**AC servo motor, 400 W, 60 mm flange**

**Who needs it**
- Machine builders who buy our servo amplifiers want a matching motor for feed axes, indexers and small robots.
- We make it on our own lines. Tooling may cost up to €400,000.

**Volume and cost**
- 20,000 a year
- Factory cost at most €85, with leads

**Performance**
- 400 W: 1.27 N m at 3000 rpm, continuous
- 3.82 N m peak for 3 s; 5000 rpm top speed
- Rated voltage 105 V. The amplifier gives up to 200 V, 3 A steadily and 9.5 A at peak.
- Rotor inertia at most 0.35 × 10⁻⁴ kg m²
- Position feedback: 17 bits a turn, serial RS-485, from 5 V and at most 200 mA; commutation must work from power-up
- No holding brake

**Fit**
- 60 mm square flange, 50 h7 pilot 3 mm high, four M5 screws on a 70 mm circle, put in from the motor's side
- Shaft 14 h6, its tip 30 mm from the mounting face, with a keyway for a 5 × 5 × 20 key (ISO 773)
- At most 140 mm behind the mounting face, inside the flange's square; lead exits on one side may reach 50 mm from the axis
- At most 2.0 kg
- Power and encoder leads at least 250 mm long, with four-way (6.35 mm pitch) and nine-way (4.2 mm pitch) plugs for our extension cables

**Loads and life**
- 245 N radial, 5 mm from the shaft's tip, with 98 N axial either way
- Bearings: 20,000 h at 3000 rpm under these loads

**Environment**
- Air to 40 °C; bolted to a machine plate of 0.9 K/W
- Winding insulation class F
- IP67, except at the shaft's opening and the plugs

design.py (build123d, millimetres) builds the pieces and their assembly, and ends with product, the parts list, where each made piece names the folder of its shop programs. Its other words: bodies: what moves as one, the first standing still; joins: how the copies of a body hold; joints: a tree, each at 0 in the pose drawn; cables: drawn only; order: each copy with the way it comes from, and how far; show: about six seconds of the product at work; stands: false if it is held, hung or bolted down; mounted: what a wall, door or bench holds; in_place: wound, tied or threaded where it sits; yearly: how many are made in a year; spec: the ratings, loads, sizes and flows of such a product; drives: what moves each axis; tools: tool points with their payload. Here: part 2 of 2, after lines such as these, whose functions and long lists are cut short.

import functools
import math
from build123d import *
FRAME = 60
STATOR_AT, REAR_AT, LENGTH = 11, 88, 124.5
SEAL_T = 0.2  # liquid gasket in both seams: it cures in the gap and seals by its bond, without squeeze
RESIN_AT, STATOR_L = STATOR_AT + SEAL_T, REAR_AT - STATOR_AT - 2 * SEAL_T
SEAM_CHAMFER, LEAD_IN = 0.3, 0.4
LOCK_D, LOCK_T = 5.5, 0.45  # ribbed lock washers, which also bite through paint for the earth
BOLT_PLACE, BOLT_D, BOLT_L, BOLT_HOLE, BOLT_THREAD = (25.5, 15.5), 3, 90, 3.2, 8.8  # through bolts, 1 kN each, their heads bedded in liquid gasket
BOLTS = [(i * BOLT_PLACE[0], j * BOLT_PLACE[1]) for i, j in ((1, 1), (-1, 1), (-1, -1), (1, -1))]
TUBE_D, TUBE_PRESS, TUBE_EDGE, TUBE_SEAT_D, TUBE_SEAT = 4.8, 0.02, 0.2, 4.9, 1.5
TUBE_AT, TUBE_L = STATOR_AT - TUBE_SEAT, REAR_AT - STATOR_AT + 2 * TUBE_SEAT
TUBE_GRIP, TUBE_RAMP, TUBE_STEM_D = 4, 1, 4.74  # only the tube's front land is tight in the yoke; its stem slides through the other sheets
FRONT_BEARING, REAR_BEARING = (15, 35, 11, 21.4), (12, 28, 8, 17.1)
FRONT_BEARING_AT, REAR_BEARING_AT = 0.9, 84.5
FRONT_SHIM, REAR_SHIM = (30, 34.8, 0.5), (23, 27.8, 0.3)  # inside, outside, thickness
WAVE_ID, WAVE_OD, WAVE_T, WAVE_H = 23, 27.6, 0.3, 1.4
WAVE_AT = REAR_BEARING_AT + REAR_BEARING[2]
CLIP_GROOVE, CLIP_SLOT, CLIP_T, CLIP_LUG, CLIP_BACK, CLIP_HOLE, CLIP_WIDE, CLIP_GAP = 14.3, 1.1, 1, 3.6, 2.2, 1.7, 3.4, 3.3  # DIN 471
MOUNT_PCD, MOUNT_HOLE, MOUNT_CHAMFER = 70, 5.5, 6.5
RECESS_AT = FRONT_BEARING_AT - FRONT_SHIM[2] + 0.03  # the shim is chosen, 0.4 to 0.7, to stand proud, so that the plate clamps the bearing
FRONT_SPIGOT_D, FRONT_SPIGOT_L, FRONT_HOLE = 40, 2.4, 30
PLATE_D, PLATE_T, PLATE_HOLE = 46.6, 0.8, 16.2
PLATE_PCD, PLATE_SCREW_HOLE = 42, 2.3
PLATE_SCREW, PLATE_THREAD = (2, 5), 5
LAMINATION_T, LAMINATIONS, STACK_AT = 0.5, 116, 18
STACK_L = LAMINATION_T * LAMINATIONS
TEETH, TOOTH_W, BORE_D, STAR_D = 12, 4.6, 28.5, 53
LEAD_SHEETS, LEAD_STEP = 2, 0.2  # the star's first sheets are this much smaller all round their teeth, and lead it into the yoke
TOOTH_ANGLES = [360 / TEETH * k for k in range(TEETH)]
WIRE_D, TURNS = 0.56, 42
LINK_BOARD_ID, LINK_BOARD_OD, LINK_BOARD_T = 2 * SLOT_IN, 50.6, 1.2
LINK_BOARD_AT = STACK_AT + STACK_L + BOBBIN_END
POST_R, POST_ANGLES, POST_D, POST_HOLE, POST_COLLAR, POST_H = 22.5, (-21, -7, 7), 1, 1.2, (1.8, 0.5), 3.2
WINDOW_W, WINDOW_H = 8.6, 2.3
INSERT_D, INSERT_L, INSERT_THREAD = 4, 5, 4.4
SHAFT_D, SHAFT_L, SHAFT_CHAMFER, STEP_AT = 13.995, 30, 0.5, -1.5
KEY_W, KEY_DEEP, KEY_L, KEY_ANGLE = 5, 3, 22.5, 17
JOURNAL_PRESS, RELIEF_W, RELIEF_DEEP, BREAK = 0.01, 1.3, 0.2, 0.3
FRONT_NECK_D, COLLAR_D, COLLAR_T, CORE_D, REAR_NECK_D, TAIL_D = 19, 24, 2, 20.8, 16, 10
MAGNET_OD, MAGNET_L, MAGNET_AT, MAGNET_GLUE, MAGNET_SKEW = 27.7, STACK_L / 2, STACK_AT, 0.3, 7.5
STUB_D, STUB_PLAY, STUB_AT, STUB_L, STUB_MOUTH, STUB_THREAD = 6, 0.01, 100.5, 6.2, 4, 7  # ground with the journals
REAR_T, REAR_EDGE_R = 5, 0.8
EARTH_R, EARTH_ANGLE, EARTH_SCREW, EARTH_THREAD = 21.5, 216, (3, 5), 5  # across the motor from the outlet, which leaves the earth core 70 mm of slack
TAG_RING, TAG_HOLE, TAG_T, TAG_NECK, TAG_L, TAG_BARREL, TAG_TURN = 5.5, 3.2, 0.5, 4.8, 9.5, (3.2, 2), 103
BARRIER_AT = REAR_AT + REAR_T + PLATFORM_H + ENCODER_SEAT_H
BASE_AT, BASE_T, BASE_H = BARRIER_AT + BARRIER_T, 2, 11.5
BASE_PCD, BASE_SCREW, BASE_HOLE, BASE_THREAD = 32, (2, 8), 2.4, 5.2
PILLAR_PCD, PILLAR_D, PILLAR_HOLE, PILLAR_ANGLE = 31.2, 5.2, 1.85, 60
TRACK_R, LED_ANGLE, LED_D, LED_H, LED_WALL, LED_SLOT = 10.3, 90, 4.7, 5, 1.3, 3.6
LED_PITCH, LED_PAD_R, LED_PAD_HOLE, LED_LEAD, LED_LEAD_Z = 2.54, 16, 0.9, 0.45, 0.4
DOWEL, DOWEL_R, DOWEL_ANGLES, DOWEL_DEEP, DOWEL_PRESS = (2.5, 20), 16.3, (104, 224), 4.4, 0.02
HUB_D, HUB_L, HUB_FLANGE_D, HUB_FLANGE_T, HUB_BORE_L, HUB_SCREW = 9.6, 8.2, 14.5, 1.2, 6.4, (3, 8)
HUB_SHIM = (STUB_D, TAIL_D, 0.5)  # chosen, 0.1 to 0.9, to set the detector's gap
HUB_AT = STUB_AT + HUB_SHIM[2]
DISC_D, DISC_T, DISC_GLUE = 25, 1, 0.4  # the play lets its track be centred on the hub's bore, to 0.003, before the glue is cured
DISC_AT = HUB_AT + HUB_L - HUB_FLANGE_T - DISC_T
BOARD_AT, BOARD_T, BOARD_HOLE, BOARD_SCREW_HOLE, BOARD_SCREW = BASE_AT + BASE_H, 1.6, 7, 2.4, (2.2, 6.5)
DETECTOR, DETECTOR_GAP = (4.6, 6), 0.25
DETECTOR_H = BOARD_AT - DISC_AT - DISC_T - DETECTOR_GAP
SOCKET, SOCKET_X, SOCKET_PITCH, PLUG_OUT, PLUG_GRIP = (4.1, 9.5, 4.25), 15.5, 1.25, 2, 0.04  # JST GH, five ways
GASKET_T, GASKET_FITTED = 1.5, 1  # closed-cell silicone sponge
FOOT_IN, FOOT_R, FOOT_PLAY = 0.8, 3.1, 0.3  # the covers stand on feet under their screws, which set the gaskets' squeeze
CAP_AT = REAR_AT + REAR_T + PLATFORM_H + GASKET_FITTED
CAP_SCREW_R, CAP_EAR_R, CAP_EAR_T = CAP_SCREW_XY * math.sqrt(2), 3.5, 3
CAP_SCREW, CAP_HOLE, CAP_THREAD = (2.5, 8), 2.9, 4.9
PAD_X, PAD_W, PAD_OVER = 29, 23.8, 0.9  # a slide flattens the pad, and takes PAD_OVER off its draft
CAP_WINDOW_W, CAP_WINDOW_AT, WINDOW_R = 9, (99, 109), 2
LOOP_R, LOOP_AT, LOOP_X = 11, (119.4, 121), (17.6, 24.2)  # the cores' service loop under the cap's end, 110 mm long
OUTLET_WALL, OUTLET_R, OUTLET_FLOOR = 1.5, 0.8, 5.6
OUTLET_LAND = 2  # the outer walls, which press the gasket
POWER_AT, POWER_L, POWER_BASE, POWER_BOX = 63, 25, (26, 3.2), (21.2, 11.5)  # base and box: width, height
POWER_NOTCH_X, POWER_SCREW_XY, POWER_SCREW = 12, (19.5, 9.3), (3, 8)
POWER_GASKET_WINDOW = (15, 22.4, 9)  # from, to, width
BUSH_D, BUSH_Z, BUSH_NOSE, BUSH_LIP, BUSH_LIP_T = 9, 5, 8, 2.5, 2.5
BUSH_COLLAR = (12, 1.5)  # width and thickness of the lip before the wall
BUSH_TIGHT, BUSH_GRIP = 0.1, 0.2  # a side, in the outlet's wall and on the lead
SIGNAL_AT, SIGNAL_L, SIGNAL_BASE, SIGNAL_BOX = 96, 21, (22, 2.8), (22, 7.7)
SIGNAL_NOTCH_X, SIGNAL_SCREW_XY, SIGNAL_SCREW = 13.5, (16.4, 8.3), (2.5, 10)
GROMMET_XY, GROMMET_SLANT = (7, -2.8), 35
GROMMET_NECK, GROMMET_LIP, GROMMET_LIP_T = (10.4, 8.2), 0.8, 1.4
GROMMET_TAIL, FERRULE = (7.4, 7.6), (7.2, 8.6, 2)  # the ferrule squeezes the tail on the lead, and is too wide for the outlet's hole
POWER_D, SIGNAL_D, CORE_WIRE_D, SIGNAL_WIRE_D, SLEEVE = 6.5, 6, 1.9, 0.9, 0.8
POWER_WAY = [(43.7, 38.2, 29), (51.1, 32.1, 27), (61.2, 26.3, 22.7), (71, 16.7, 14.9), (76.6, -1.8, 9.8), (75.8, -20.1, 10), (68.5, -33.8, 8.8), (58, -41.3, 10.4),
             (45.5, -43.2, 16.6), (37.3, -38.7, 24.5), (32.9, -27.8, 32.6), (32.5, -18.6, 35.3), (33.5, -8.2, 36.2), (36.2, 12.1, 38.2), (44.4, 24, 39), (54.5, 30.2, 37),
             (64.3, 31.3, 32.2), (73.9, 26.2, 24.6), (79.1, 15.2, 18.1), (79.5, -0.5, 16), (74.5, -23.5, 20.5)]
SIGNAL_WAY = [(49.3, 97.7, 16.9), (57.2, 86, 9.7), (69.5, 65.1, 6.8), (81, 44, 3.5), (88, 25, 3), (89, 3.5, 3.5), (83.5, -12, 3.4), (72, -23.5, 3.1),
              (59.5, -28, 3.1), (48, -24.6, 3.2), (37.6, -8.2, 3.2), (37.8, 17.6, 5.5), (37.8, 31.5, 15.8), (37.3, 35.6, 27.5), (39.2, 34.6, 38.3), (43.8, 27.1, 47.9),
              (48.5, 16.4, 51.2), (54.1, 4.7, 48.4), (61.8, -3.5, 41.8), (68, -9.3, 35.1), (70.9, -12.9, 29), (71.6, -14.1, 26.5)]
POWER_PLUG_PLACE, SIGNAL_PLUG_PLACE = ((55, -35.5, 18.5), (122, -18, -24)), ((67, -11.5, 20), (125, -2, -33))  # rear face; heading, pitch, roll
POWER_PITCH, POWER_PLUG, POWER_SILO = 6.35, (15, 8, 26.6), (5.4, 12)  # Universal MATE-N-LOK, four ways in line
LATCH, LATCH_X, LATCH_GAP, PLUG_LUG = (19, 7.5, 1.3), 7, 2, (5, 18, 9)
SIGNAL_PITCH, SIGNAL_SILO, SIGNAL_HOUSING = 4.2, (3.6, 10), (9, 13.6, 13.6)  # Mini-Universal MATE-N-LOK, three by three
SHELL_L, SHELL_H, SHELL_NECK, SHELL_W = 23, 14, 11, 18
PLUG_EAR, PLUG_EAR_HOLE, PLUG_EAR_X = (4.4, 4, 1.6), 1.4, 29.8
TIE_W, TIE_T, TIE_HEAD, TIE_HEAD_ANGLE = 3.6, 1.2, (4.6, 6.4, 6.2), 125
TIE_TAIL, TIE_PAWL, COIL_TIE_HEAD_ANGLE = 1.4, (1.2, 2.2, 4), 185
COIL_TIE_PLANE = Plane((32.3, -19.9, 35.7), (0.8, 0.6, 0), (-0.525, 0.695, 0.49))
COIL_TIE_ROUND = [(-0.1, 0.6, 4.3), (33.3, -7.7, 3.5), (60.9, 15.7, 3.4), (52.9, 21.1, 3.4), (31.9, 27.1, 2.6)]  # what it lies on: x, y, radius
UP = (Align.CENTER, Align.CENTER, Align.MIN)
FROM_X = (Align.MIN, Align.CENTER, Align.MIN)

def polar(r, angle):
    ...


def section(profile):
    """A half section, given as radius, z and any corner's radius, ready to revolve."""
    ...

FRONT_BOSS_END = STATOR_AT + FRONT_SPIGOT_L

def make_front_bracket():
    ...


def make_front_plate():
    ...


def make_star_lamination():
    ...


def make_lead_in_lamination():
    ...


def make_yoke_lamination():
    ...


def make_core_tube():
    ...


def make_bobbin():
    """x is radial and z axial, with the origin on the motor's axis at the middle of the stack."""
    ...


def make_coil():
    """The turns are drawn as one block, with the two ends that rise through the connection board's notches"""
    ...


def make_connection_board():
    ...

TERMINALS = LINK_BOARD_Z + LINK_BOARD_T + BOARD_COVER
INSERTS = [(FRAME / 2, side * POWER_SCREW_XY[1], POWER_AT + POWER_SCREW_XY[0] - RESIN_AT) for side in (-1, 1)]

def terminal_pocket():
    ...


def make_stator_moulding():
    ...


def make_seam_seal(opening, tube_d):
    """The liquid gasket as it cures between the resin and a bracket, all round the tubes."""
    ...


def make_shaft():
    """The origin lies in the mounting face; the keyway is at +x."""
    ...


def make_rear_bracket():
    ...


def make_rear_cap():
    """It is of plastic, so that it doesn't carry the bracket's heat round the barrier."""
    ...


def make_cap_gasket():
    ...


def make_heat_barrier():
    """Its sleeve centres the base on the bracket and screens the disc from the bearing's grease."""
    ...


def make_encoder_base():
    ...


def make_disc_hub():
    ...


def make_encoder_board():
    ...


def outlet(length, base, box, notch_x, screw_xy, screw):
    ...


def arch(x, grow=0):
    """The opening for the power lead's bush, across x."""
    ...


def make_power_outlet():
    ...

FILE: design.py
def make_encoder_outlet():
    with BuildPart() as cover:
        add(outlet(SIGNAL_L, SIGNAL_BASE, SIGNAL_BOX, SIGNAL_NOTCH_X, SIGNAL_SCREW_XY, SIGNAL_SCREW))
        with BuildSketch(Plane.XY.offset(SIGNAL_BOX[1])), Locations(GROMMET_XY):
            SlotOverall(*[size - 2 * BUSH_TIGHT for size in GROMMET_NECK], rotation=90)
        extrude(amount=-OUTLET_WALL, mode=Mode.SUBTRACT)
    return cover.part


def make_lead_bush():
    """Built in the power outlet's frame: a neck in the outlet's wall, a lip on each side of it and a nose round the lead."""
    behind = OUTLET_LAND + 0.2
    with BuildPart() as bush:
        extrude(arch(0), amount=behind)
        with Locations((behind, 0)):
            Box(BUSH_LIP_T, BUSH_D + 2 * BUSH_LIP, POWER_BOX[1] - OUTLET_WALL, align=FROM_X)
        extrude(arch(0, (BUSH_COLLAR[0] - BUSH_D) / 2), amount=-BUSH_COLLAR[1])
        with BuildSketch(Plane.YZ), Locations((0, BUSH_Z)):
            Circle(BUSH_D / 2 - 0.1)
        extrude(amount=-BUSH_NOSE)
        with BuildSketch(Plane.YZ), Locations((0, BUSH_Z)):
            Circle(POWER_D / 2 - BUSH_GRIP)
        extrude(amount=BUSH_NOSE, both=True, mode=Mode.SUBTRACT)
    return bush.part


def make_grommet():
    """The bore and the tail run along z; the neck and its two lips lie at a slant, as the outlet's wall does to the lead."""
    wall = Plane.XY.rotated((-GROMMET_SLANT, 0, 0))
    with BuildPart() as grommet:
        Cylinder(GROMMET_TAIL[0] / 2, GROMMET_TAIL[1], align=(Align.CENTER, Align.CENTER, Align.MAX))
        split(bisect_by=wall.offset(-OUTLET_WALL / 2 - GROMMET_LIP_T / 2), keep=Keep.BOTTOM)
        with BuildSketch(wall):
            SlotOverall(*GROMMET_NECK, rotation=90)
        extrude(amount=OUTLET_WALL / 2, both=True)
        with BuildSketch(wall.offset(OUTLET_WALL / 2), wall.offset(-OUTLET_WALL / 2 - GROMMET_LIP_T)):
            SlotOverall(*[size + 2 * GROMMET_LIP for size in GROMMET_NECK], rotation=90)
        extrude(amount=GROMMET_LIP_T)
        Hole(SIGNAL_D / 2 - BUSH_GRIP)
    return grommet.part


def outlet_gasket(length, base, screw_xy, screw, window):
    with BuildPart() as gasket:
        with BuildSketch():
            RectangleRounded(length, base[0], OUTLET_R, align=(Align.MIN, Align.CENTER))
            with Locations((window[0], 0)):
                RectangleRounded(window[1] - window[0], window[2], 2, align=(Align.MIN, Align.CENTER), mode=Mode.SUBTRACT)
            neck = screw_xy[1] - screw[0] / 2 - FOOT_PLAY
            with Locations([(screw_xy[0] - screw[0] / 2 - FOOT_PLAY, side * (neck + length / 2)) for side in (-1, 1)]):
                RectangleRounded(length, length, 1, align=(Align.MIN, Align.CENTER), mode=Mode.SUBTRACT)
        extrude(amount=GASKET_T)
    return gasket.part


def make_power_gasket():
    return outlet_gasket(POWER_L, POWER_BASE, POWER_SCREW_XY, POWER_SCREW, POWER_GASKET_WINDOW)


def make_encoder_gasket():
    return outlet_gasket(SIGNAL_L, SIGNAL_BASE, SIGNAL_SCREW_XY, SIGNAL_SCREW, (OUTLET_LAND + 0.5, CAP_WINDOW_AT[1] - SIGNAL_AT, CAP_WINDOW_W))


# ---------------------------------------------------------------- bought parts
def make_ring(inside, outside, high, edge=0):
    with BuildPart() as ring:
        Cylinder(outside / 2, high, align=UP)
        Hole(inside / 2)
        if edge:
            chamfer(ring.edges().filter_by(GeomType.CIRCLE), edge)
    return ring.part


def ball_row(bearing, play=0):
    with BuildPart() as row:
        with Locations((0, 0, bearing[2] / 2)):
            Torus((bearing[0] + bearing[1]) / 4, 0.15 * (bearing[1] - bearing[0]) + play)
    return row.part


def make_inner_ring(bearing):
    with BuildPart() as ring:
        add(make_ring(bearing[0], bearing[3], bearing[2], BREAK))
        add(ball_row(bearing, 0.01), mode=Mode.SUBTRACT)
    return ring.part


def make_outer_ring(bearing):
    """With the row of balls and the seals, which lie a little below the faces."""
    outside, high, lip = bearing[1] / 2, bearing[2], bearing[3] / 2 + 0.25
    rim = outside * 0.82
    side = [(lip, LEAD_IN), (rim, LEAD_IN), (rim, 0), (outside - BREAK, 0), (outside, BREAK)]
    with BuildPart() as ring:
        revolve(section(side + [(r, high - z) for r, z in reversed(side)]), Axis.Z)
        add(ball_row(bearing))
    return ring.part


def make_wave_washer():
    wave, turns = (WAVE_H - WAVE_T) / 2, range(0, 360, 10)
    rims = [Edge.make_spline([(*polar(d / 2, a), wave + wave * math.cos(math.radians(3 * a))) for a in turns], periodic=True) for d in (WAVE_ID, WAVE_OD)]
    with BuildPart() as washer:
        extrude(Face.make_surface_from_curves(*rims), amount=WAVE_T, dir=(0, 0, 1))
    return washer.part


def make_circlip():
    inner, across = CLIP_GROOVE / 2, (CLIP_GAP + CLIP_WIDE) / 2
    with BuildPart() as ring:
        with BuildSketch() as flat:
            with Locations((0, 0.2 * CLIP_BACK)):
                Circle(inner + 0.8 * CLIP_BACK)
            with Locations((-across, -0.6 * inner), (across, -0.6 * inner)):
                Rectangle(CLIP_WIDE, inner + CLIP_LUG, align=(Align.CENTER, Align.MAX))
            Circle(inner + CLIP_LUG, mode=Mode.INTERSECT)
            Circle(inner, mode=Mode.SUBTRACT)
            Rectangle(CLIP_GAP, inner + 2 * CLIP_LUG, align=(Align.CENTER, Align.MAX), mode=Mode.SUBTRACT)
            fillet(flat.vertices(), 0.15 * CLIP_BACK)
            down = math.sqrt((inner + CLIP_LUG - CLIP_HOLE) ** 2 - across**2)
            with Locations((-across, -down), (across, -down)):
                Circle(CLIP_HOLE / 2, mode=Mode.SUBTRACT)
        extrude(amount=CLIP_T)
    return ring.part


def make_insert():
    """Its inner end is closed."""
    with BuildPart() as insert:
        Cylinder(INSERT_D / 2, INSERT_L, align=UP)
        Cylinder(POWER_SCREW[0] / 2, INSERT_THREAD, align=UP, mode=Mode.SUBTRACT)
    return insert.part


def make_dowel():
    with BuildPart() as dowel:
        Cylinder(DOWEL[0] / 2, DOWEL[1], align=UP)
        chamfer(dowel.edges().filter_by(GeomType.CIRCLE), 0.1 * DOWEL[0])
    return dowel.part


PAN_HEADS = {2: (4, 1.6), 2.2: (4.2, 1.8), 2.5: (5, 2.1), 3: (5.6, 2.4)}


def make_pan_screw(d, length):
    head, high = PAN_HEADS[d]
    with BuildPart() as screw:
        Cylinder(head / 2, high, align=UP)
        fillet(screw.edges().sort_by(Axis.Z)[-1], 0.55 * high)
        with Locations((0, 0, -length)):
            Cylinder(d / 2, length, align=UP)
        chamfer(screw.edges().sort_by(Axis.Z)[0], 0.12 * d)
        with BuildSketch(Plane.XZ):  # one wing pair of the cross recess
            Polygon((-0.12 * head, 0.3 * high), (0.12 * head, 0.3 * high), (0.3 * head, high), (-0.3 * head, high), align=None)
        wing = extrude(amount=0.07 * head, both=True, mode=Mode.PRIVATE)
        with PolarLocations(0, 2, 0, 180):
            add(wing, mode=Mode.SUBTRACT)
    return screw.part


def make_socket_screw(d, length):
    head, key = 5.5, 2.5
    with BuildPart() as screw:
        Cylinder(head / 2, d, align=UP)
        with Locations((0, 0, -length)):
            Cylinder(d / 2, length, align=UP)
        chamfer([screw.edges().sort_by(Axis.Z)[k] for k in (0, -1)], BREAK)
        with BuildSketch(Plane.XY.offset(d)):
            RegularPolygon(key / 2, 6, major_radius=False)
        extrude(amount=-0.55 * d, mode=Mode.SUBTRACT)
    return screw.part


def make_locked_screw(screw):
    """A screw with its captive lock washer, pressed flat."""
    with BuildPart() as locked:
        Cylinder(LOCK_D / 2, LOCK_T, align=UP)
        with Locations((0, 0, LOCK_T)):
            add(screw)
    return locked.part


def make_solder_post():
    with BuildPart() as post:
        with Locations((0, 0, -LINK_BOARD_T)):
            Cylinder(POST_D / 2, LINK_BOARD_T + POST_H, align=UP)
        chamfer(post.edges().sort_by(Axis.Z)[-1], BREAK)
        Cylinder(POST_COLLAR[0] / 2, POST_COLLAR[1], align=UP)
    return post.part


def make_earth_tag():
    with BuildPart() as tag:
        Cylinder(TAG_RING / 2, TAG_T, align=UP)
        Box(TAG_NECK + 1, TAG_BARREL[0] - 0.8, TAG_T, align=FROM_X)
        Hole(TAG_HOLE / 2)
        with BuildSketch(Plane.YZ.offset(TAG_NECK)), Locations((0, TAG_BARREL[0] / 2 + 0.05)):
            Circle(TAG_BARREL[0] / 2)
            Circle(TAG_BARREL[1] / 2, mode=Mode.SUBTRACT)
        extrude(amount=TAG_L - TAG_NECK)
    return tag.part


def make_led():
    """Its stiff leads are formed to stand up through the board."""
    reach, high = LED_PAD_R - TRACK_R, BASE_H - BASE_T + BOARD_T + 0.8
    with BuildPart() as led:
        Cylinder(LED_D / 2, LED_H, align=UP)
        fillet(led.edges().sort_by(Axis.Z)[-1], LED_D / 3)
        with Locations([(0, side * LED_PITCH / 2, LED_LEAD_Z) for side in (-1, 1)]):
            Box(reach, LED_LEAD, LED_LEAD, align=FROM_X)
            with Locations((reach, 0)):
                Box(LED_LEAD, LED_LEAD, high - LED_LEAD_Z, align=UP)
    return led.part


def make_detector():
    with BuildPart() as detector:
        Box(*DETECTOR, DETECTOR_H, align=UP)
        chamfer(detector.faces().sort_by(Axis.Z)[0].edges(), BREAK)
    return detector.part


PLUG_BODY = (SOCKET[0] - 1.1, SOCKET[1] - 2, SOCKET[2] - 1.4)


def make_board_socket():
    """The mouth is at x = 0 and looks toward +x; the groove at one side keys the plug."""
    with BuildPart() as socket:
        Box(*SOCKET, align=(Align.MAX, Align.CENTER, Align.MIN))
        with Locations((0, 0, SOCKET[2] / 2)):
            Box(PLUG_BODY[0], PLUG_BODY[1] + PLUG_GRIP, PLUG_BODY[2] - PLUG_GRIP, align=(Align.MAX, Align.CENTER, Align.CENTER), mode=Mode.SUBTRACT)
        with Locations((0, PLUG_BODY[1] / 2, SOCKET[2] / 2)):
            Box(PLUG_BODY[0], 1, 0.8, align=(Align.MAX, Align.CENTER, Align.MIN), mode=Mode.SUBTRACT)
    return socket.part


def make_board_plug():
    with BuildPart() as plug:
        with Locations((-PLUG_BODY[0], 0, SOCKET[2] / 2)):
            Box(PLUG_BODY[0] + PLUG_OUT, *PLUG_BODY[1:], align=(Align.MIN, Align.CENTER, Align.CENTER))
        with Locations((-PLUG_BODY[0], PLUG_BODY[1] / 2, SOCKET[2] / 2 + 0.05)):
            Box(PLUG_BODY[0] + PLUG_OUT, 0.9, 0.7, align=FROM_X)
        with BuildSketch(Plane.YZ.offset(PLUG_OUT)), Locations((0, SOCKET[2] / 2)), GridLocations(SOCKET_PITCH, 0, 5, 1):
            Rectangle(1, 1.2)
        extrude(amount=-1, mode=Mode.SUBTRACT)
    return plug.part


def make_power_plug():
    """The cores enter at x = 0 and the contacts look toward +x, in a row along z."""
    with BuildPart() as plug:
        Box(*POWER_PLUG, align=(Align.MIN, Align.CENTER, Align.CENTER))
        fillet(plug.edges().filter_by(Axis.X), 1)
        with BuildSketch(Plane.YZ):  # lugs for a strain relief
            RectangleRounded(*PLUG_LUG[1:], 1.5)
            with GridLocations(PLUG_LUG[1] - 5, 0, 2, 1):
                Circle(1.2, mode=Mode.SUBTRACT)
        extrude(amount=PLUG_LUG[0])
        with BuildSketch(Plane.YZ.offset(POWER_PLUG[0])), GridLocations(0, POWER_PITCH, 1, 4):
            Circle(POWER_SILO[0] / 2)
            Circle(POWER_SILO[0] / 2 - 0.8, mode=Mode.SUBTRACT)
        extrude(amount=POWER_SILO[1])
        with BuildSketch(Plane.YZ), GridLocations(0, POWER_PITCH, 1, 4):
            Circle(POWER_SILO[0] / 2 - 0.5)
        extrude(amount=4, mode=Mode.SUBTRACT)
        for side in (Rot(0, 0, 0), Rot(180, 0, 0)):  # a rocking latch on each narrow side
            with Locations(side * Pos(LATCH_X, 0, POWER_PLUG[2] / 2 + LATCH_GAP)):
                Box(*LATCH, align=FROM_X)
            with Locations(side * Pos(POWER_PLUG[0] - 3, 0, POWER_PLUG[2] / 2)):
                Box(2, LATCH[1] - 2, LATCH_GAP, align=FROM_X)
            with Locations(side * Pos(LATCH_X + LATCH[0] - 2, 0, POWER_PLUG[2] / 2 + LATCH_GAP - 1)):
                Box(2, LATCH[1], 1, align=FROM_X)
    return plug.part


def make_encoder_plug():
    """The cores enter the clamp shell at x = 0 and the contacts look toward +x."""
    side = [(0, SHELL_NECK / 2), (7, SHELL_NECK / 2), (15, SHELL_W / 2), (SHELL_L, SHELL_W / 2)]
    with BuildPart() as plug:
        with BuildSketch():
            Polygon(*[(x, -y) for x, y in side], *side[::-1], align=None)
        extrude(amount=SHELL_H / 2, both=True)
        chamfer(plug.edges().filter_by(Plane.XY), 0.6)
        with Locations((7, 0, SHELL_H / 2), (7, 0, -SHELL_H / 2)):
            Box(10, 2, 0.8, align=(Align.MIN, Align.CENTER, Align.CENTER), mode=Mode.SUBTRACT)
        with BuildSketch(Plane.YZ):
            RectangleRounded(SIGNAL_D + 1, SIGNAL_D + 1, 1)
        extrude(amount=5, mode=Mode.SUBTRACT)
        with Locations((SHELL_L, 0)):
            Box(*SIGNAL_HOUSING, align=(Align.MIN, Align.CENTER, Align.CENTER))
        with BuildSketch(Plane.YZ.offset(SHELL_L + SIGNAL_HOUSING[0])), GridLocations(SIGNAL_PITCH, SIGNAL_PITCH, 3, 3):
            RectangleRounded(SIGNAL_SILO[0], SIGNAL_SILO[0], 0.5)
            Circle(1.2, mode=Mode.SUBTRACT)
        extrude(amount=SIGNAL_SILO[1])
        for side in (-1, 1):
            with BuildSketch(Plane.XY.offset(side * (SIGNAL_HOUSING[2] - PLUG_EAR[2]) / 2)), Locations((PLUG_EAR_X, -SIGNAL_HOUSING[1] / 2)):
                RectangleRounded(PLUG_EAR[0], 2 * PLUG_EAR[1], 1.5)
                with Locations((0, -PLUG_EAR[1] / 2)):
                    Circle(PLUG_EAR_HOLE / 2, mode=Mode.SUBTRACT)
            extrude(amount=PLUG_EAR[2] / 2, both=True)
        with Locations((SHELL_L + 2, -SIGNAL_HOUSING[1] / 2 - 2.2, 0)):  # the latch
            Box(12, 1.2, 4.5, align=(Align.MIN, Align.CENTER, Align.CENTER))
        with Locations((SHELL_L + 6, -SIGNAL_HOUSING[1] / 2 - 1, 0)):
            Box(1.5, 2, 4.5, align=(Align.MIN, Align.CENTER, Align.CENTER))
    return plug.part


def make_tie(loop, head_place):
    """A strap closed round the outline loop, with its tail cut short."""
    with BuildPart() as tie:
        with BuildSketch():
            add(offset(loop, TIE_T, mode=Mode.PRIVATE))
            add(loop, mode=Mode.SUBTRACT)
        extrude(amount=TIE_W / 2, both=True)
        with BuildPart(mode=Mode.PRIVATE) as ratchet:
            Box(*TIE_HEAD, align=(Align.MIN, Align.CENTER, Align.CENTER))
            fillet(ratchet.edges().filter_by(Axis.X), 1)
            with Locations((TIE_HEAD[0], TIE_T / 2)):  # the pawl's window, beside the tail
                Box(*TIE_PAWL, align=(Align.MAX, Align.CENTER, Align.CENTER), mode=Mode.SUBTRACT)
            with Locations((0, -TIE_T / 2)):
                Box(TIE_HEAD[0] + TIE_TAIL, TIE_T, TIE_W, align=(Align.MIN, Align.CENTER, Align.CENTER))
        with Locations(head_place):
            add(ratchet.part)
    return tie.part


def make_bush_tie():
    return make_tie(Circle(BUSH_D / 2 - 0.2), Pos(BUSH_D / 2, 0))


def make_coil_tie():
    """The strap runs taut from one strand of the coil to the next."""
    corners = []
    for (x0, y0, r0), (x1, y1, r1) in zip(COIL_TIE_ROUND, COIL_TIE_ROUND[1:] + COIL_TIE_ROUND[:1]):
        out = math.atan2(y1 - y0, x1 - x0) - math.acos((r0 - r1) / math.hypot(x1 - x0, y1 - y0))
        corners += [(x + r * math.cos(out), y + r * math.sin(out)) for x, y, r in ((x0, y0, r0), (x1, y1, r1))]
    with BuildSketch() as loop:
        Polygon(*corners, align=None)
        for x, y, r in COIL_TIE_ROUND:
            with Locations((x, y)):
                Circle(r)
    x, y, r = COIL_TIE_ROUND[0]
    return make_tie(loop.sketch, Pos(x, y) * Rot(0, 0, COIL_TIE_HEAD_ANGLE) * Pos(r + 0.2, 0))


# ---------------------------------------------------------------- places
MOTOR = Pos(0, 0, FRAME / 2) * Rot(-90, 0, 0)
FORWARD = Rot(180, 0, 0)


def at(station, angle=0, radius=0):
    return MOTOR * Pos(0, 0, station) * Rot(0, 0, angle) * Pos(radius, 0)


def lying(place):
    position, (heading, pitch, roll) = place
    return Pos(*position) * Rot(0, 0, heading) * Rot(0, pitch, 0) * Rot(roll, 0, 0)


KEYWAY = KEY_ANGLE - 90
STACK_MIDDLE = STACK_AT + STACK_L / 2
POWER_OUTLET = MOTOR * Location(Plane((FRAME / 2 + GASKET_FITTED, 0, POWER_AT), (0, 0, 1), (1, 0, 0)))
SIGNAL_OUTLET = MOTOR * Location(Plane((PAD_X + GASKET_FITTED, 0, SIGNAL_AT), (0, 0, 1), (1, 0, 0)))
UNDER, STUCK = Pos(0, 0, -(GASKET_T + GASKET_FITTED) / 2), Pos(0, 0, -GASKET_T)  # a gasket is drawn at its free thickness, between its faces or stuck to its cover
GROMMET = SIGNAL_OUTLET * Pos(*GROMMET_XY, SIGNAL_BOX[1] - OUTLET_WALL / 2) * Rot(GROMMET_SLANT, 0, 0)
EARTH_TAG = at(REAR_AT, EARTH_ANGLE, EARTH_R) * Rot(0, 0, -TAG_TURN) * FORWARD
LED = at(BASE_AT + BASE_T, LED_ANGLE, TRACK_R)
SOCKET_PLACE = at(BOARD_AT + BOARD_T, 0, SOCKET_X)
WHITE_PLUG, BLACK_PLUG = lying(POWER_PLUG_PLACE), lying(SIGNAL_PLUG_PLACE)

if __name__ == "__main__":
    star, lead_in, yoke, tube = make_star_lamination(), make_lead_in_lamination(), make_yoke_lamination(), make_core_tube()
    bobbin, coil, post, insert, dowel = make_bobbin(), make_coil(), make_solder_post(), make_insert(), make_dowel()
    magnet = make_ring(CORE_D + MAGNET_GLUE, MAGNET_OD, MAGNET_L, BREAK)
    bolt, plate_screw, base_screw, board_screw = make_locked_screw(make_socket_screw(BOLT_D, BOLT_L)), make_pan_screw(*PLATE_SCREW), make_pan_screw(*BASE_SCREW), make_pan_screw(*BOARD_SCREW)
    cap_screw, outlet_screw, pad_screw = make_pan_screw(*CAP_SCREW), make_pan_screw(*POWER_SCREW), make_pan_screw(*SIGNAL_SCREW)
    assembly = Compound(children=[
        at(0) * make_front_bracket(),  # Front bracket-1
        at(RECESS_AT) * FORWARD * make_front_plate(),  # Front plate-1
        *[at(RECESS_AT - PLATE_T, 120 * k, PLATE_PCD / 2) * FORWARD * plate_screw for k in range(3)],  # Plate screw
        at(FRONT_BEARING_AT - FRONT_SHIM[2]) * make_ring(*FRONT_SHIM),  # Front shim-1
        at(FRONT_BEARING_AT) * make_outer_ring(FRONT_BEARING),  # Front bearing outer ring-1
        at(FRONT_BEARING_AT) * make_inner_ring(FRONT_BEARING),  # Front bearing inner ring-1
        at(FRONT_BEARING_AT - CLIP_T) * make_circlip(),  # Circlip-1
        at(0, KEYWAY) * make_shaft(),  # Shaft-1
        *[at(MAGNET_AT + k * MAGNET_L, k * MAGNET_SKEW) * magnet for k in range(2)],  # Ring magnet
        at(REAR_BEARING_AT) * make_outer_ring(REAR_BEARING),  # Rear bearing outer ring-1
        at(REAR_BEARING_AT) * make_inner_ring(REAR_BEARING),  # Rear bearing inner ring-1
        at(WAVE_AT) * make_wave_washer(),  # Wave washer-1
        at(WAVE_AT + WAVE_H) * make_ring(*REAR_SHIM),  # Rear shim-1
        *[at(STACK_AT + k * LAMINATION_T) * lead_in for k in range(LEAD_SHEETS)],  # Lead-in lamination
        *[at(STACK_AT + k * LAMINATION_T) * star for k in range(LEAD_SHEETS, LAMINATIONS)],  # Star lamination
        *[at(STACK_AT + k * LAMINATION_T) * yoke for k in range(LAMINATIONS)],  # Yoke lamination
        *[at(TUBE_AT) * Pos(x, y) * tube for x, y in BOLTS],  # Core tube
        *[at(STACK_MIDDLE, a) * bobbin for a in TOOTH_ANGLES],  # Bobbin
        *[at(STACK_MIDDLE, a) * coil for a in TOOTH_ANGLES],  # Coil
        at(LINK_BOARD_AT) * make_connection_board(),  # Connection board-1
        *[at(LINK_BOARD_AT + LINK_BOARD_T, a, POST_R) * post for a in POST_ANGLES],  # Solder post
        at(RESIN_AT) * make_stator_moulding(),  # Stator moulding-1
        *[at(RESIN_AT) * Location(place, (0, -90, 0)) * insert for place in INSERTS],  # Threaded insert
        at(STATOR_AT) * make_seam_seal(Circle(FRONT_SPIGOT_D / 2), TUBE_D),  # Front seal-1
        at(FRONT_BOSS_END) * make_ring(FRONT_HOLE + 1, FRONT_SPIGOT_D - 1, SEAL_T),  # Gap filler-1
        at(REAR_AT - SEAL_T) * make_seam_seal(terminal_pocket(), TUBE_STEM_D),  # Rear seal-1
        at(REAR_AT) * make_rear_bracket(),  # Rear bracket-1
        *[at(REAR_AT + REAR_T) * Pos(x, y) * bolt for x, y in BOLTS],  # Through bolt
        EARTH_TAG * make_earth_tag(),  # Earth tag-1
        EARTH_TAG * Pos(0, 0, TAG_T) * make_locked_screw(make_pan_screw(*EARTH_SCREW)),  # Earth screw-1
        *[at(BARRIER_AT - DOWEL_DEEP, a, DOWEL_R) * dowel for a in DOWEL_ANGLES],  # Dowel
        at(BARRIER_AT) * make_heat_barrier(),  # Heat barrier-1
        at(BASE_AT) * make_encoder_base(),  # Encoder base-1
        *[at(BASE_AT + BASE_T, 120 * k, BASE_PCD / 2) * base_screw for k in range(3)],  # Base screw
        LED * make_led(),  # Infrared LED-1
        at(STUB_AT) * make_ring(*HUB_SHIM),  # Hub shim-1
        at(HUB_AT) * make_disc_hub(),  # Disc hub-1
        at(DISC_AT) * make_ring(HUB_D + DISC_GLUE, DISC_D, DISC_T, 0.15),  # Slit disc-1
        at(HUB_AT + HUB_L) * make_socket_screw(*HUB_SCREW),  # Hub screw-1
        at(BOARD_AT) * make_encoder_board(),  # Encoder board-1
        at(BOARD_AT - DETECTOR_H, LED_ANGLE, TRACK_R) * make_detector(),  # Detector-1
        SOCKET_PLACE * make_board_socket(),  # Board socket-1
        SOCKET_PLACE * make_board_plug(),  # Board plug-1
        *[at(BOARD_AT + BOARD_T, PILLAR_ANGLE + 120 * k, PILLAR_PCD / 2) * board_screw for k in range(3)],  # Board screw
        at(CAP_AT) * UNDER * make_cap_gasket(),  # Cap gasket-1
        at(CAP_AT) * make_rear_cap(),  # Rear cap-1
        *[at(CAP_AT + CAP_EAR_T, 45 + 90 * k, CAP_SCREW_R) * cap_screw for k in range(4)],  # Cap screw
        POWER_OUTLET * STUCK * make_power_gasket(),  # Power gasket-1
        POWER_OUTLET * make_lead_bush(),  # Lead bush-1
        POWER_OUTLET * make_power_outlet(),  # Power outlet-1
        *[POWER_OUTLET * Pos(POWER_SCREW_XY[0], side * POWER_SCREW_XY[1], POWER_BASE[1]) * outlet_screw for side in (-1, 1)],  # Power outlet screw
        SIGNAL_OUTLET * STUCK * make_encoder_gasket(),  # Encoder gasket-1
        SIGNAL_OUTLET * make_encoder_outlet(),  # Encoder outlet-1
        GROMMET * make_grommet(),  # Grommet-1
        GROMMET * Pos(0, 0, -GROMMET_TAIL[1]) * make_ring(*FERRULE),  # Ferrule-1
        *[SIGNAL_OUTLET * Pos(SIGNAL_SCREW_XY[0], side * SIGNAL_SCREW_XY[1], SIGNAL_BASE[1]) * pad_screw for side in (-1, 1)],  # Encoder outlet screw
        POWER_OUTLET * Pos(TIE_W / 2 - BUSH_NOSE + 0.5, 0, BUSH_Z) * Rot(0, 90, 0) * Rot(0, 0, TIE_HEAD_ANGLE) * make_bush_tie(),  # Bush tie-1
        WHITE_PLUG * make_power_plug(),  # Power plug-1
        BLACK_PLUG * make_encoder_plug(),  # Encoder plug-1

        Location(COIL_TIE_PLANE) * make_coil_tie(),  # Coil tie-1
    ])


# ---------------------------------------------------------------- leads
def spot(place, *xyz):
    return (place * Pos(*xyz)).position


def way(place, *xyz):
    return spot(place, *xyz) - place.position


def cable(d, finish, points, first=None, last=None):
    """A cable that runs smoothly through points."""
    points = [Vector(p) for p in points]
    legs = [b - a for a, b in zip(points, points[1:])]
    ways = [first or legs[0], *(a * (b.length / a.length) + b * (a.length / b.length) for a, b in zip(legs, legs[1:])), last or legs[-1]]
    return {"d": d, "finish": finish, "through": [["stator", [round(v, 2) for v in p], [round(v, 3) for v in Vector(w).normalized()]] for p, w in zip(points, ways)]}


def joined(*parts):
    return {**parts[0], "through": parts[0]["through"] + [point for part in parts[1:] for point in part["through"][1:]]}


def arc(d, finish, start, heading, end):
    """A cable that leaves start along heading and bends evenly to end."""
    chord = (end - start).normalized()
    return cable(d, finish, [start, end], heading, chord * (2 * heading.dot(chord)) - heading)


def guided(d, finish, stops):
    """A cable through stops, each a point and its heading."""
    return {"d": d, "finish": finish, "through": [cable(d, finish, [p, p + w])["through"][0] for p, w in stops]}


def sleeve(lead, legs):
    """The shrink sleeve over the last legs of a lead."""
    return {"d": lead["d"] + SLEEVE, "finish": "black rubber", "through": lead["through"][-1 - legs:]}


def round_axis(station, radius, angle, sense=1):
    """A stop on a circle about the motor's axis."""
    place = at(station, angle, radius)
    return place.position, way(place, 0, sense, 0)


def power_lead():
    """The jacket is PVC for 105 C and ends in the outlet; the cores, which go on into the stator, are ETFE for 150 C."""
    rear, inward = Vector(0, 1, 0), Vector(-1, 0, 0)
    jacket, nose = spot(POWER_OUTLET, 5, 0, BUSH_Z), spot(POWER_OUTLET, 1 - BUSH_NOSE, 0, BUSH_Z)
    power = joined(cable(POWER_D, "black PVC", [jacket, nose]), cable(POWER_D, "black PVC", [nose, *POWER_WAY], -rear))
    tip, heading = Vector(POWER_WAY[-1]), Vector(power["through"][-1][2])
    cables = [power, sleeve(power, 1)]
    station, bend = RESIN_AT + TERMINALS + WINDOW_H / 2, 3.1 * CORE_WIRE_D
    window, barrel = station - POWER_AT, TAG_BARREL[0] / 2 + 0.05
    earth = [*[round_axis(station + 1, EARTH_R, a) for a in range(25, EARTH_ANGLE - 50, 30)],
             *[(spot(EARTH_TAG, x, 0, barrel), way(EARTH_TAG, -1, 0, 0)) for x in (TAG_L, TAG_NECK)]]
    for k, colour in enumerate(("red", "white", "black", "green")):
        across, strand, finish = (1.5 - k) * (CORE_WIRE_D + 0.05), polar(1.4, 45 + 90 * (0, 3, 1, 2)[k]), f"{colour} ETFE plastic"
        first = spot(POWER_OUTLET, 5, strand[0], BUSH_Z + strand[1])
        row, down, fan = [spot(POWER_OUTLET, x, across, z) for x, z in ((window - bend, BUSH_Z), (window, BUSH_Z - bend), (window, -3.3))]
        if k < len(POST_ANGLES):
            end = arc(CORE_WIRE_D, finish, fan, inward, spot(at(station, POST_ANGLES[k], POST_R + POST_D / 2)))
        else:
            end = guided(CORE_WIRE_D, finish, [(fan, inward), *earth])
        cables.append(joined(cable(CORE_WIRE_D, finish, [first, row], rear, rear), arc(CORE_WIRE_D, finish, row, rear, down), cable(CORE_WIRE_D, finish, [down, fan]), end))
        contact = spot(WHITE_PLUG, 3.5, 0, (1.5 - k) * POWER_PITCH)
        start = tip + Vector(-strand[1], 0, strand[0])
        cables.append(cable(CORE_WIRE_D, finish, [start, (start + contact) / 2 + Vector(4, -12, 0), contact], heading, way(WHITE_PLUG, 1, 0, 0)))
    return cables


def service_loop(lane):
    """One core's way under the cap: up the pad, once round below the cap's end, and back into the board's plug."""
    rear, side, motor = Vector(0, 1, 0), Vector(1, 0, 0), at(0)
    (low, high), (near, far), plug = LOOP_AT, LOOP_X, BOARD_AT + BOARD_T + SOCKET[2] / 2
    turn = (low - plug) / 2
    return [(spot(motor, far, lane, CAP_WINDOW_AT[1]), rear), (spot(motor, far, lane, high - 3), rear), (spot(motor, far - 3, lane, high), -side),
            *[round_axis(high + (low - high) * k / 4, LOOP_R + lane, 80 + 50 * k) for k in range(5)],
            (spot(motor, near, -lane, low), side), (spot(motor, near + turn, -lane, plug + turn), -rear), (spot(motor, near, -lane, plug), -side),
            (spot(SOCKET_PLACE, PLUG_OUT - 1, -lane, SOCKET[2] / 2), -side)]


def encoder_lead():
    """Jacket and cores are PVC for 105 C."""
    outward, inside, outside = way(GROMMET, 0, 0, 1), spot(GROMMET, 0, 0, -GROMMET_TAIL[1]), spot(GROMMET, 0, 0, 1)
    signal = joined(cable(SIGNAL_D, "black PVC", [inside, outside]), cable(SIGNAL_D, "black PVC", [outside, *SIGNAL_WAY], outward))
    tip, heading, entry = Vector(SIGNAL_WAY[-1]), Vector(signal["through"][-1][2]), way(BLACK_PLUG, 1, 0, 0)
    cables, pivot = [signal, sleeve(signal, 3)], heading.cross(entry).normalized()
    for k, colour in enumerate(("red", "black", "blue", "white", "grey")):
        u, v = polar(1.1, 72 * k)
        strand = spot(GROMMET, *polar(1.1, 90 + 72 * (3, 2, 4, 1, 0)[k]), -GROMMET_TAIL[1])
        cables.append(guided(SIGNAL_WIRE_D, f"{colour} PVC", [(strand, -outward), *service_loop((2 - k) * SOCKET_PITCH)]))
        start, mouth = tip + pivot * u + pivot.cross(heading) * v, BLACK_PLUG.position + pivot * u + pivot.cross(entry) * v  # at the plug the cores wear black sleeves
        cables.append(joined(cable(SIGNAL_WIRE_D, "black PVC", [start, mouth], heading, entry), cable(SIGNAL_WIRE_D, "black PVC", [mouth, mouth + entry * 4.5])))
    return cables


def copies(name, count):
    return [f"{name}-{k + 1}" for k in range(count)]


def made(folder, material, finish, **more):
    return {"folder": folder, "material": material, "finish": finish, **more}


def bought(name, material, finish, grams, **more):
    return {"bought": name, "material": material, "finish": finish, "grams": grams, **more}


def thread(d, start, along, length):
    return {"male": False, "d": d, "pitch": {2: 0.4, 2.5: 0.45, 3: 0.5}[d], "from": list(start), "to": [s + a * length for s, a in zip(start, along)]}


def put(names, source, travel):
    return {"put": [names] if isinstance(names, str) else names, "from": [round(v, 4) for v in source], "travel": travel}


FRONT, REAR, SIDE, INWARD = (0, -1, 0), (0, 1, 0), (1, 0, 0), (-1, 0, 0)
STARS, YOKES = copies("Lead-in lamination", LEAD_SHEETS) + copies("Star lamination", LAMINATIONS - LEAD_SHEETS), copies("Yoke lamination", LAMINATIONS)
TUBES, BOBBINS, COILS = copies("Core tube", len(BOLTS)), copies("Bobbin", TEETH), copies("Coil", TEETH)
SEALANT = "liquid silicone gasket, heat-conducting, 1 W/m K, 180 C"
GREY, PASSIVATED = "#55575a", "#c2c0a2 zinc steel"

product = {
    "name": "AC servo motor, 400 W, 60 mm flange",
    "yearly": 20000,
    "pieces": {
        "Front bracket": made("front_bracket", "aluminium A380", "aluminium", threads=[  # bright where it is turned; its cast sides are painted dark grey
            *[thread(PLATE_SCREW[0], (*polar(PLATE_PCD / 2, 120 * k), RECESS_AT), (0, 0, 1), PLATE_THREAD) for k in range(3)],
            *[thread(BOLT_D, (x, y, TUBE_AT), (0, 0, -1), BOLT_THREAD - TUBE_SEAT) for x, y in BOLTS]]),
        "Front plate": made("front_plate", "steel DC01", PASSIVATED),
        "Shaft": made("shaft", "steel C45", "steel"),
        "Star lamination": made("star_lamination", "electrical steel M400-50A", "steel"),
        "Lead-in lamination": made("lead_in_lamination", "electrical steel M400-50A", "steel"),
        "Yoke lamination": made("yoke_lamination", "electrical steel M400-50A", "steel"),
        "Core tube": made("core_tube", "mild steel S235", "steel"),
        "Bobbin": made("bobbin", "PPS-GF40", "brown plastic"),  # for class F, and V0 as it comes
        "Connection board": made("connection_board", "FR4", "green"),
        "Stator moulding": made("stator_moulding", "bakelite", f"{GREY} plastic"),
        "Rear bracket": made("rear_bracket", "aluminium A380", f"{GREY} paint"),
        "Heat barrier": made("heat_barrier", "PPS-GF40", "brown plastic"),
        "Encoder base": made("encoder_base", "PPS-GF40", "black plastic"),
        "Disc hub": made("disc_hub", "aluminium 6061-T6", "aluminium"),
        "Encoder board": made("encoder_board", "FR4", "green"),
        "Rear cap": made("rear_cap", "PBT-GF30 V0", f"{GREY} plastic"),
        "Cap gasket": made("cap_gasket", "foam", "black foam"),
        "Power gasket": made("power_gasket", "foam", "black foam"),
        "Encoder gasket": made("encoder_gasket", "foam", "black foam"),
        "Lead bush": made("lead_bush", "silicone", "black rubber"),
        "Grommet": made("grommet", "rubber NBR", "black rubber"),
        "Power outlet": made("power_outlet", "PBT-GF30 V0", "black plastic"),
        "Encoder outlet": made("encoder_outlet", "PBT-GF30 V0", "black plastic"),
        "Coil": bought(f"enamelled copper winding wire {WIRE_D} mm, grade 2, class F, {TURNS} turns", "copper", "copper", 13, set=True),  # its two ends are bent over once the connection board is on
        "Ring magnet": bought(f"sintered neodymium ring magnet N45SH, {MAGNET_OD} x {CORE_D + MAGNET_GLUE:g} x {MAGNET_L:g}, radially oriented, epoxy coated, for 8 poles", "neodymium", "dark grey paint", 55),
        "Front bearing outer ring": {"bought": "BEARING 6202"},
        "Front bearing inner ring": {"bought": "BEARING 6202"},
        "Rear bearing outer ring": {"bought": "BEARING 6001"},
        "Rear bearing inner ring": {"bought": "BEARING 6001"},
        "Circlip": bought("shaft circlip DIN 471 15 x 1, groove 14.3 x 1.1", "spring steel", "blackened spring steel", 0.718),
        "Wave washer": bought("wave spring washer for bearing 6001, 27.6 x 23 x 0.3, 40 N", "spring steel", "bright steel", 0.431, flexible=True),
        "Front shim": bought("bearing shim ring 30 x 34.8 x 0.5, steel", "steel", "steel", 1),
        "Rear shim": bought("bearing shim ring 23 x 27.8 x 0.3, steel", "steel", "steel", 0.45),
        "Hub shim": bought("shim ring 6 x 10 x 0.5, steel", "steel", "steel", 0.2),
        "Front seal": bought(SEALANT, "silicone", "black rubber", 0.6),
        "Gap filler": bought(SEALANT, "silicone", "black rubber", 0.2),
        "Rear seal": bought(SEALANT, "silicone", "black rubber", 0.4),
        "Dowel": {"bought": "ISO2338 {}x{}".format(*DOWEL)},
        "Ferrule": bought("crimp ferrule {1} x {0} x {2}, brass".format(*FERRULE), "brass", "brass", 0.3),
        "Through bolt": bought(f"long socket cap screw M{BOLT_D} x {BOLT_L}, class 10.9, zinc flake, with captive lock washer", "steel", "zinc steel", 5.5,
                               threads=[{**thread(BOLT_D, (0, 0, LOCK_T - BOLT_L), (0, 0, 1), 18), "male": True}]),
        "Hub screw": {"bought": "ISO4762 M{}x{}".format(*HUB_SCREW)},
        "Plate screw": {"bought": "ISO7045 M{}x{}".format(*PLATE_SCREW), "finish": PASSIVATED},
        "Base screw": {"bought": "ISO7045 M{}x{}".format(*BASE_SCREW)},
        "Earth screw": bought("pan head screw M{} x {}, cross recess, with captive lock washer".format(*EARTH_SCREW), "steel", "zinc steel", 0.6,
                              threads=[{**thread(EARTH_SCREW[0], (0, 0, LOCK_T - EARTH_SCREW[1]), (0, 0, 1), EARTH_SCREW[1] - LOCK_T), "male": True}]),
        "Cap screw": {"bought": "ISO7045 M{}x{}".format(*CAP_SCREW)},
        "Encoder outlet screw": {"bought": "TAPPING {}x{}".format(*SIGNAL_SCREW)},
        "Power outlet screw": {"bought": "ISO7045 M{}x{}".format(*POWER_SCREW)},
        "Board screw": {"bought": "TAPPING {}x{}".format(*BOARD_SCREW)},
        "Threaded insert": bought("knurled brass moulding insert M3 x 5, blind", "brass", "brass", 0.27, threads=[thread(POWER_SCREW[0], (0, 0, 0), (0, 0, 1), INSERT_THREAD)]),
        "Solder post": bought("solder terminal post 1 mm, tinned, 10 A", "brass", "tin", 0.04),
        "Earth tag": bought("bare crimp ring terminal M3, 0.5 to 1.5 mm2", "copper", "tin", 0.3),
        "Infrared LED": bought("infrared LED 850 nm with collimating lens, 4.7 mm, 20 mA, 125 C, formed leads", "glass", "clear", 0.25),
        "Slit disc": bought("encoder slit disc 25 x 10 x 1, chromium on glass: 512 lines, index, and pole tracks U, V and W for 8 poles", "glass", "chrome", 1),
        "Detector": bought("encoder photodiode array with amplifiers: differential sine and cosine, index, U, V and W; 3.3 V, 125 C", "epoxy", "black plastic", 0.1),
        "Board socket": bought("JST GH socket, 5 ways, side entry, 1 A, 105 C", "nylon", "white plastic", 0.2),
        "Board plug": bought("JST GH plug, 5 ways, keyed, 1 A", "nylon", "white plastic", 0.1),
        "Bush tie": bought("cable tie 3.6 x 140, nylon, 180 N", "pa66", "natural white nylon", 0.4, flexible=True),
        "Coil tie": bought("cable tie 3.6 x 200, nylon, 180 N", "pa66", "black nylon", 1, flexible=True),
        "Power plug": bought("Universal MATE-N-LOK plug, 4 ways, with crimped contacts, 600 V 15 A", "nylon", "#e8e8da plastic", 6),
        "Encoder plug": bought("Mini-Universal MATE-N-LOK plug, 9 ways, with clamp shell and crimped contacts", "nylon", "#353537 plastic", 7),
    },
    "bodies": {
        "stator": ["Front bracket-1"],
        "rotor": ["Shaft-1", *copies("Ring magnet", 2), "Front bearing inner ring-1", "Rear bearing inner ring-1", "Circlip-1", "Hub shim-1", "Disc hub-1", "Slit disc-1", "Hub screw-1"],
    },
    "joins": [
        *[[a, b, "glue"] for stack in (STARS, YOKES) for a, b in zip(stack, stack[1:])],  # bonding varnish
        *[[a, b, "press"] for a, b in zip(STARS[LEAD_SHEETS:], YOKES[LEAD_SHEETS:])],
        *[[a, b, "press"] for a in TUBES for b in YOKES[:round(TUBE_GRIP / LAMINATION_T)]],
        *[[a, b, "linked"] for a, b in zip(COILS, BOBBINS)],
        *[[name, "Connection board-1", "solder"] for name in COILS + copies("Solder post", 3)],
        *[["Stator moulding-1", name, "overmould"] for name in [*YOKES, *STARS, *TUBES, *BOBBINS, *COILS, "Connection board-1", *copies("Solder post", 3), *copies("Threaded insert", 2)]],
        *[[name, "Rear bracket-1", "press"] for name in copies("Dowel", 2)],
        *[[name, "Shaft-1", "glue"] for name in copies("Ring magnet", 2)],
        ["Front bearing inner ring-1", "Shaft-1", "press"],
        ["Rear bearing inner ring-1", "Shaft-1", "press"],
        ["Circlip-1", "Shaft-1", "snap"],
        *[[name, "Front bracket-1", "glue"] for name in copies("Plate screw", 3)],  # thread locker
        ["Hub screw-1", "Shaft-1", "glue"],  # thread locker
        ["Slit disc-1", "Disc hub-1", "glue"],
        ["Infrared LED-1", "Encoder base-1", "glue"],
        ["Infrared LED-1", "Encoder board-1", "solder"],
        ["Detector-1", "Encoder board-1", "solder"],
        ["Board socket-1", "Encoder board-1", "solder"],
        ["Board plug-1", "Board socket-1", "press"],  # it has a latch as well
        ["Grommet-1", "Encoder outlet-1", "snap"],
        ["Ferrule-1", "Grommet-1", "crimp"],
        ["Power gasket-1", "Power outlet-1", "glue"],
        ["Encoder gasket-1", "Encoder outlet-1", "glue"],
        ["Bush tie-1", "Lead bush-1", "tie"],
    ],
    "joints": [{"name": "shaft", "type": "hinge", "on": "stator", "moves": "rotor", "at": [0, 0, FRAME / 2], "axis": [0, -1, 0]}],
    # All twelve coils drive both magnets; one of each is named
    "drives": [{"joint": "shaft", "by": ["Coil-1", "Ring magnet-1"], "rated": 1.27, "peak": 3.82, "speed": 30000, "brake": False}],
    "tools": [{"on": "Shaft-1", "at": [0, 5 - SHAFT_L, FRAME / 2], "payload_kg": 25}],  # the load that the shaft's end may carry across its axis
    # Supply: three phases from the amplifier, 105 V, 200 Hz, up to 2.8 A steadily and 8.5 A at the peak, by the white plug (15 A) and the power lead (4 x 0.75 mm2)
    #   to the posts U, V and W of the connection board, and from there through four coils a phase to the star point;
    #   the green core earths the rear bracket, and the four tubes earth the core and the front bracket from there.
    # Supply: 5 V, 0.15 A from the amplifier, by the black plug and the encoder lead (5 V, 0 V, one RS-485 pair, shield) to the encoder board's socket;
    #   the board makes 3.3 V for its chips, regulates the LED and reads the detector and a thermistor.
    #   The pole tracks give the rotor's electrical angle to 30 degrees either way at standstill, and exactly from their first edge on.
    # There is no brake, stop button or fuse: the amplifier limits the current, guards the winding by its overload model (3 s at the peak),
    #   trips on the encoder's thermistor, and cuts the three phases with its contactor.
    "cables": power_lead() + encoder_lead(),
    "order": [
        *[put(name, REAR, 5) for name in STARS],
        *[step for k, a in enumerate(TOOTH_ANGLES) for step in (
            {"group": f"pole {k + 1}", "steps": [{"put": [BOBBINS[k]]}, {"put": [COILS[k]], "in_place": "wound"}]}, put(f"@pole {k + 1}", way(at(0, a), 1, 0, 0), 15))],
        {"group": "yoke", "steps": [*[put(name, REAR, 5) for name in YOKES], put(TUBES, FRONT, 85)]},  # stems first
        put("@yoke", FRONT, 80),  # hot, over the star on its mandrel, down to the mandrel's shoulder
        put("Connection board-1", REAR, 10),  # the coils' ends are splayed for this, then laid into the notches and soldered
        put(copies("Solder post", 3), REAR, 10),
        put("Stator moulding-1", FRONT, 80),  # nothing slides here: the wound core goes into the mould, and the resin is moulded round it
        put(copies("Threaded insert", 2), SIDE, 10),  # they stand on the slide's pins before the resin comes
        # The power lead goes on while the pocket is open from the rear: there the phases are soldered to the posts, and the earth core is crimped in its tag.
        {"group": "power outlet", "steps": [{"put": ["Power outlet-1"]}, put("Lead bush-1", INWARD, 15), put("Power gasket-1", INWARD, 10)]},
        put("@power outlet", SIDE, 15),
        put(copies("Power outlet screw", 2), SIDE, 18),
        {"put": ["Bush tie-1"], "in_place": "tied"},
        {"put": ["Front seal-1"], "in_place": "poured"},
        {"put": ["Gap filler-1"], "in_place": "poured"},
        put("Front bracket-1", FRONT, 20),
        {"put": ["Rear seal-1"], "in_place": "poured"},
        # The bracket lies beside the stator for its earth screw; as it closes, the earth core's slack lies down in the pocket.
        {"group": "rear end", "steps": [{"put": ["Rear bracket-1"]}, put(copies("Dowel", 2), REAR, 10), put("Earth tag-1", FRONT, 10), put("Earth screw-1", FRONT, 12),
                                        put("Rear shim-1", FRONT, 15), put("Wave washer-1", FRONT, 15)]},
        put("@rear end", REAR, 20),
        put(copies("Through bolt", 4), REAR, 100),
        {"group": "rotor", "steps": [{"put": ["Shaft-1"]}, put("Ring magnet-1", REAR, 95), put("Ring magnet-2", REAR, 65),
                                     put(["Front bearing inner ring-1", "Front bearing outer ring-1"], FRONT, 45), put("Circlip-1", FRONT, 35),
                                     put(["Rear bearing inner ring-1", "Rear bearing outer ring-1"], REAR, 25)]},
        put("@rotor", FRONT, 115),
        put("Front shim-1", FRONT, 35),
        put("Front plate-1", FRONT, 35),
        put(copies("Plate screw", 3), FRONT, 12),
        put("Heat barrier-1", REAR, 20),
        {"group": "lamp", "steps": [{"put": ["Encoder base-1"]}, put("Infrared LED-1", REAR, 12)]},
        put("@lamp", REAR, 20),
        put(copies("Base screw", 3), REAR, 20),
        put("Hub shim-1", REAR, 12),  # chosen by gauging the shaft's shoulder against the pillars
        {"group": "disc", "steps": [{"put": ["Disc hub-1"]}, put("Slit disc-1", FRONT, 10)]},  # centred under a microscope, with the hub turning on a mandrel
        put("@disc", REAR, 12),
        put("Hub screw-1", REAR, 10),  # at any angle: the disc's angle to the poles is measured in the final test, and stored in the processor
        {"group": "reader", "steps": [{"put": ["Encoder board-1"]}, put("Detector-1", FRONT, 5), put("Board socket-1", REAR, 5)]},
        put("@reader", REAR, 10),
        put(copies("Board screw", 3), REAR, 12),
        # The cap is fitted with its lead first; the service loop lets it stand 70 mm off while the plug goes in.
        {"group": "cap", "steps": [
            {"put": ["Rear cap-1"]},
            # The ferrule is crimped on grommet and lead in the open; then the lead's free end goes out through the outlet, and the grommet snaps in.
            {"group": "encoder lead", "steps": [{"put": ["Grommet-1"]}, put("Ferrule-1", way(GROMMET, 0, 0, -1), 4)]},
            {"group": "encoder outlet", "steps": [{"put": ["Encoder outlet-1"]}, put("@encoder lead", INWARD, 12), put("Encoder gasket-1", INWARD, 10)]},
            put("@encoder outlet", SIDE, 10),
            put(copies("Encoder outlet screw", 2), SIDE, 15)]},
        put("Cap gasket-1", REAR, 25),
        put("Board plug-1", SIDE, 8),
        put("@cap", REAR, 25),
        put(copies("Cap screw", 4), REAR, 35),
        put("Encoder plug-1", (0, 0, 1), 50),
        put("Power plug-1", (0, -1, 0), 30),
        {"put": ["Coil tie-1"], "in_place": "tied"},
    ],
    "show": [{"move": {"shaft": 720}, "seconds": 2}, {"move": {"shaft": 630}, "seconds": 0.6}, {"move": {"shaft": 540}, "seconds": 0.6},
             {"move": {"shaft": -720}, "seconds": 2, "steady": True}, {"move": {"shaft": 0}, "seconds": 1}],
    "spec": {
        "grams": 1800, "volts": 105, "watts": 400, "ip": 67,  # but for the shaft's opening and the plugs
        "mates": [["Front bracket-1", f"PCD {MOUNT_PCD}"]],
        "loads": [{"on": "Shaft-1", "newtons": 245, "way": [0, 0, -1], "at": [0, 5 - SHAFT_L, FRAME / 2]},
                  {"on": "Shaft-1", "newtons": 98, "way": [0, 1, 0], "at": [0, -SHAFT_L, FRAME / 2]},
                  {"joint": "shaft", "newton_metres": 3.82}],
    },
    "stands": False,
    "mounted": ["Front bracket-1"],
}
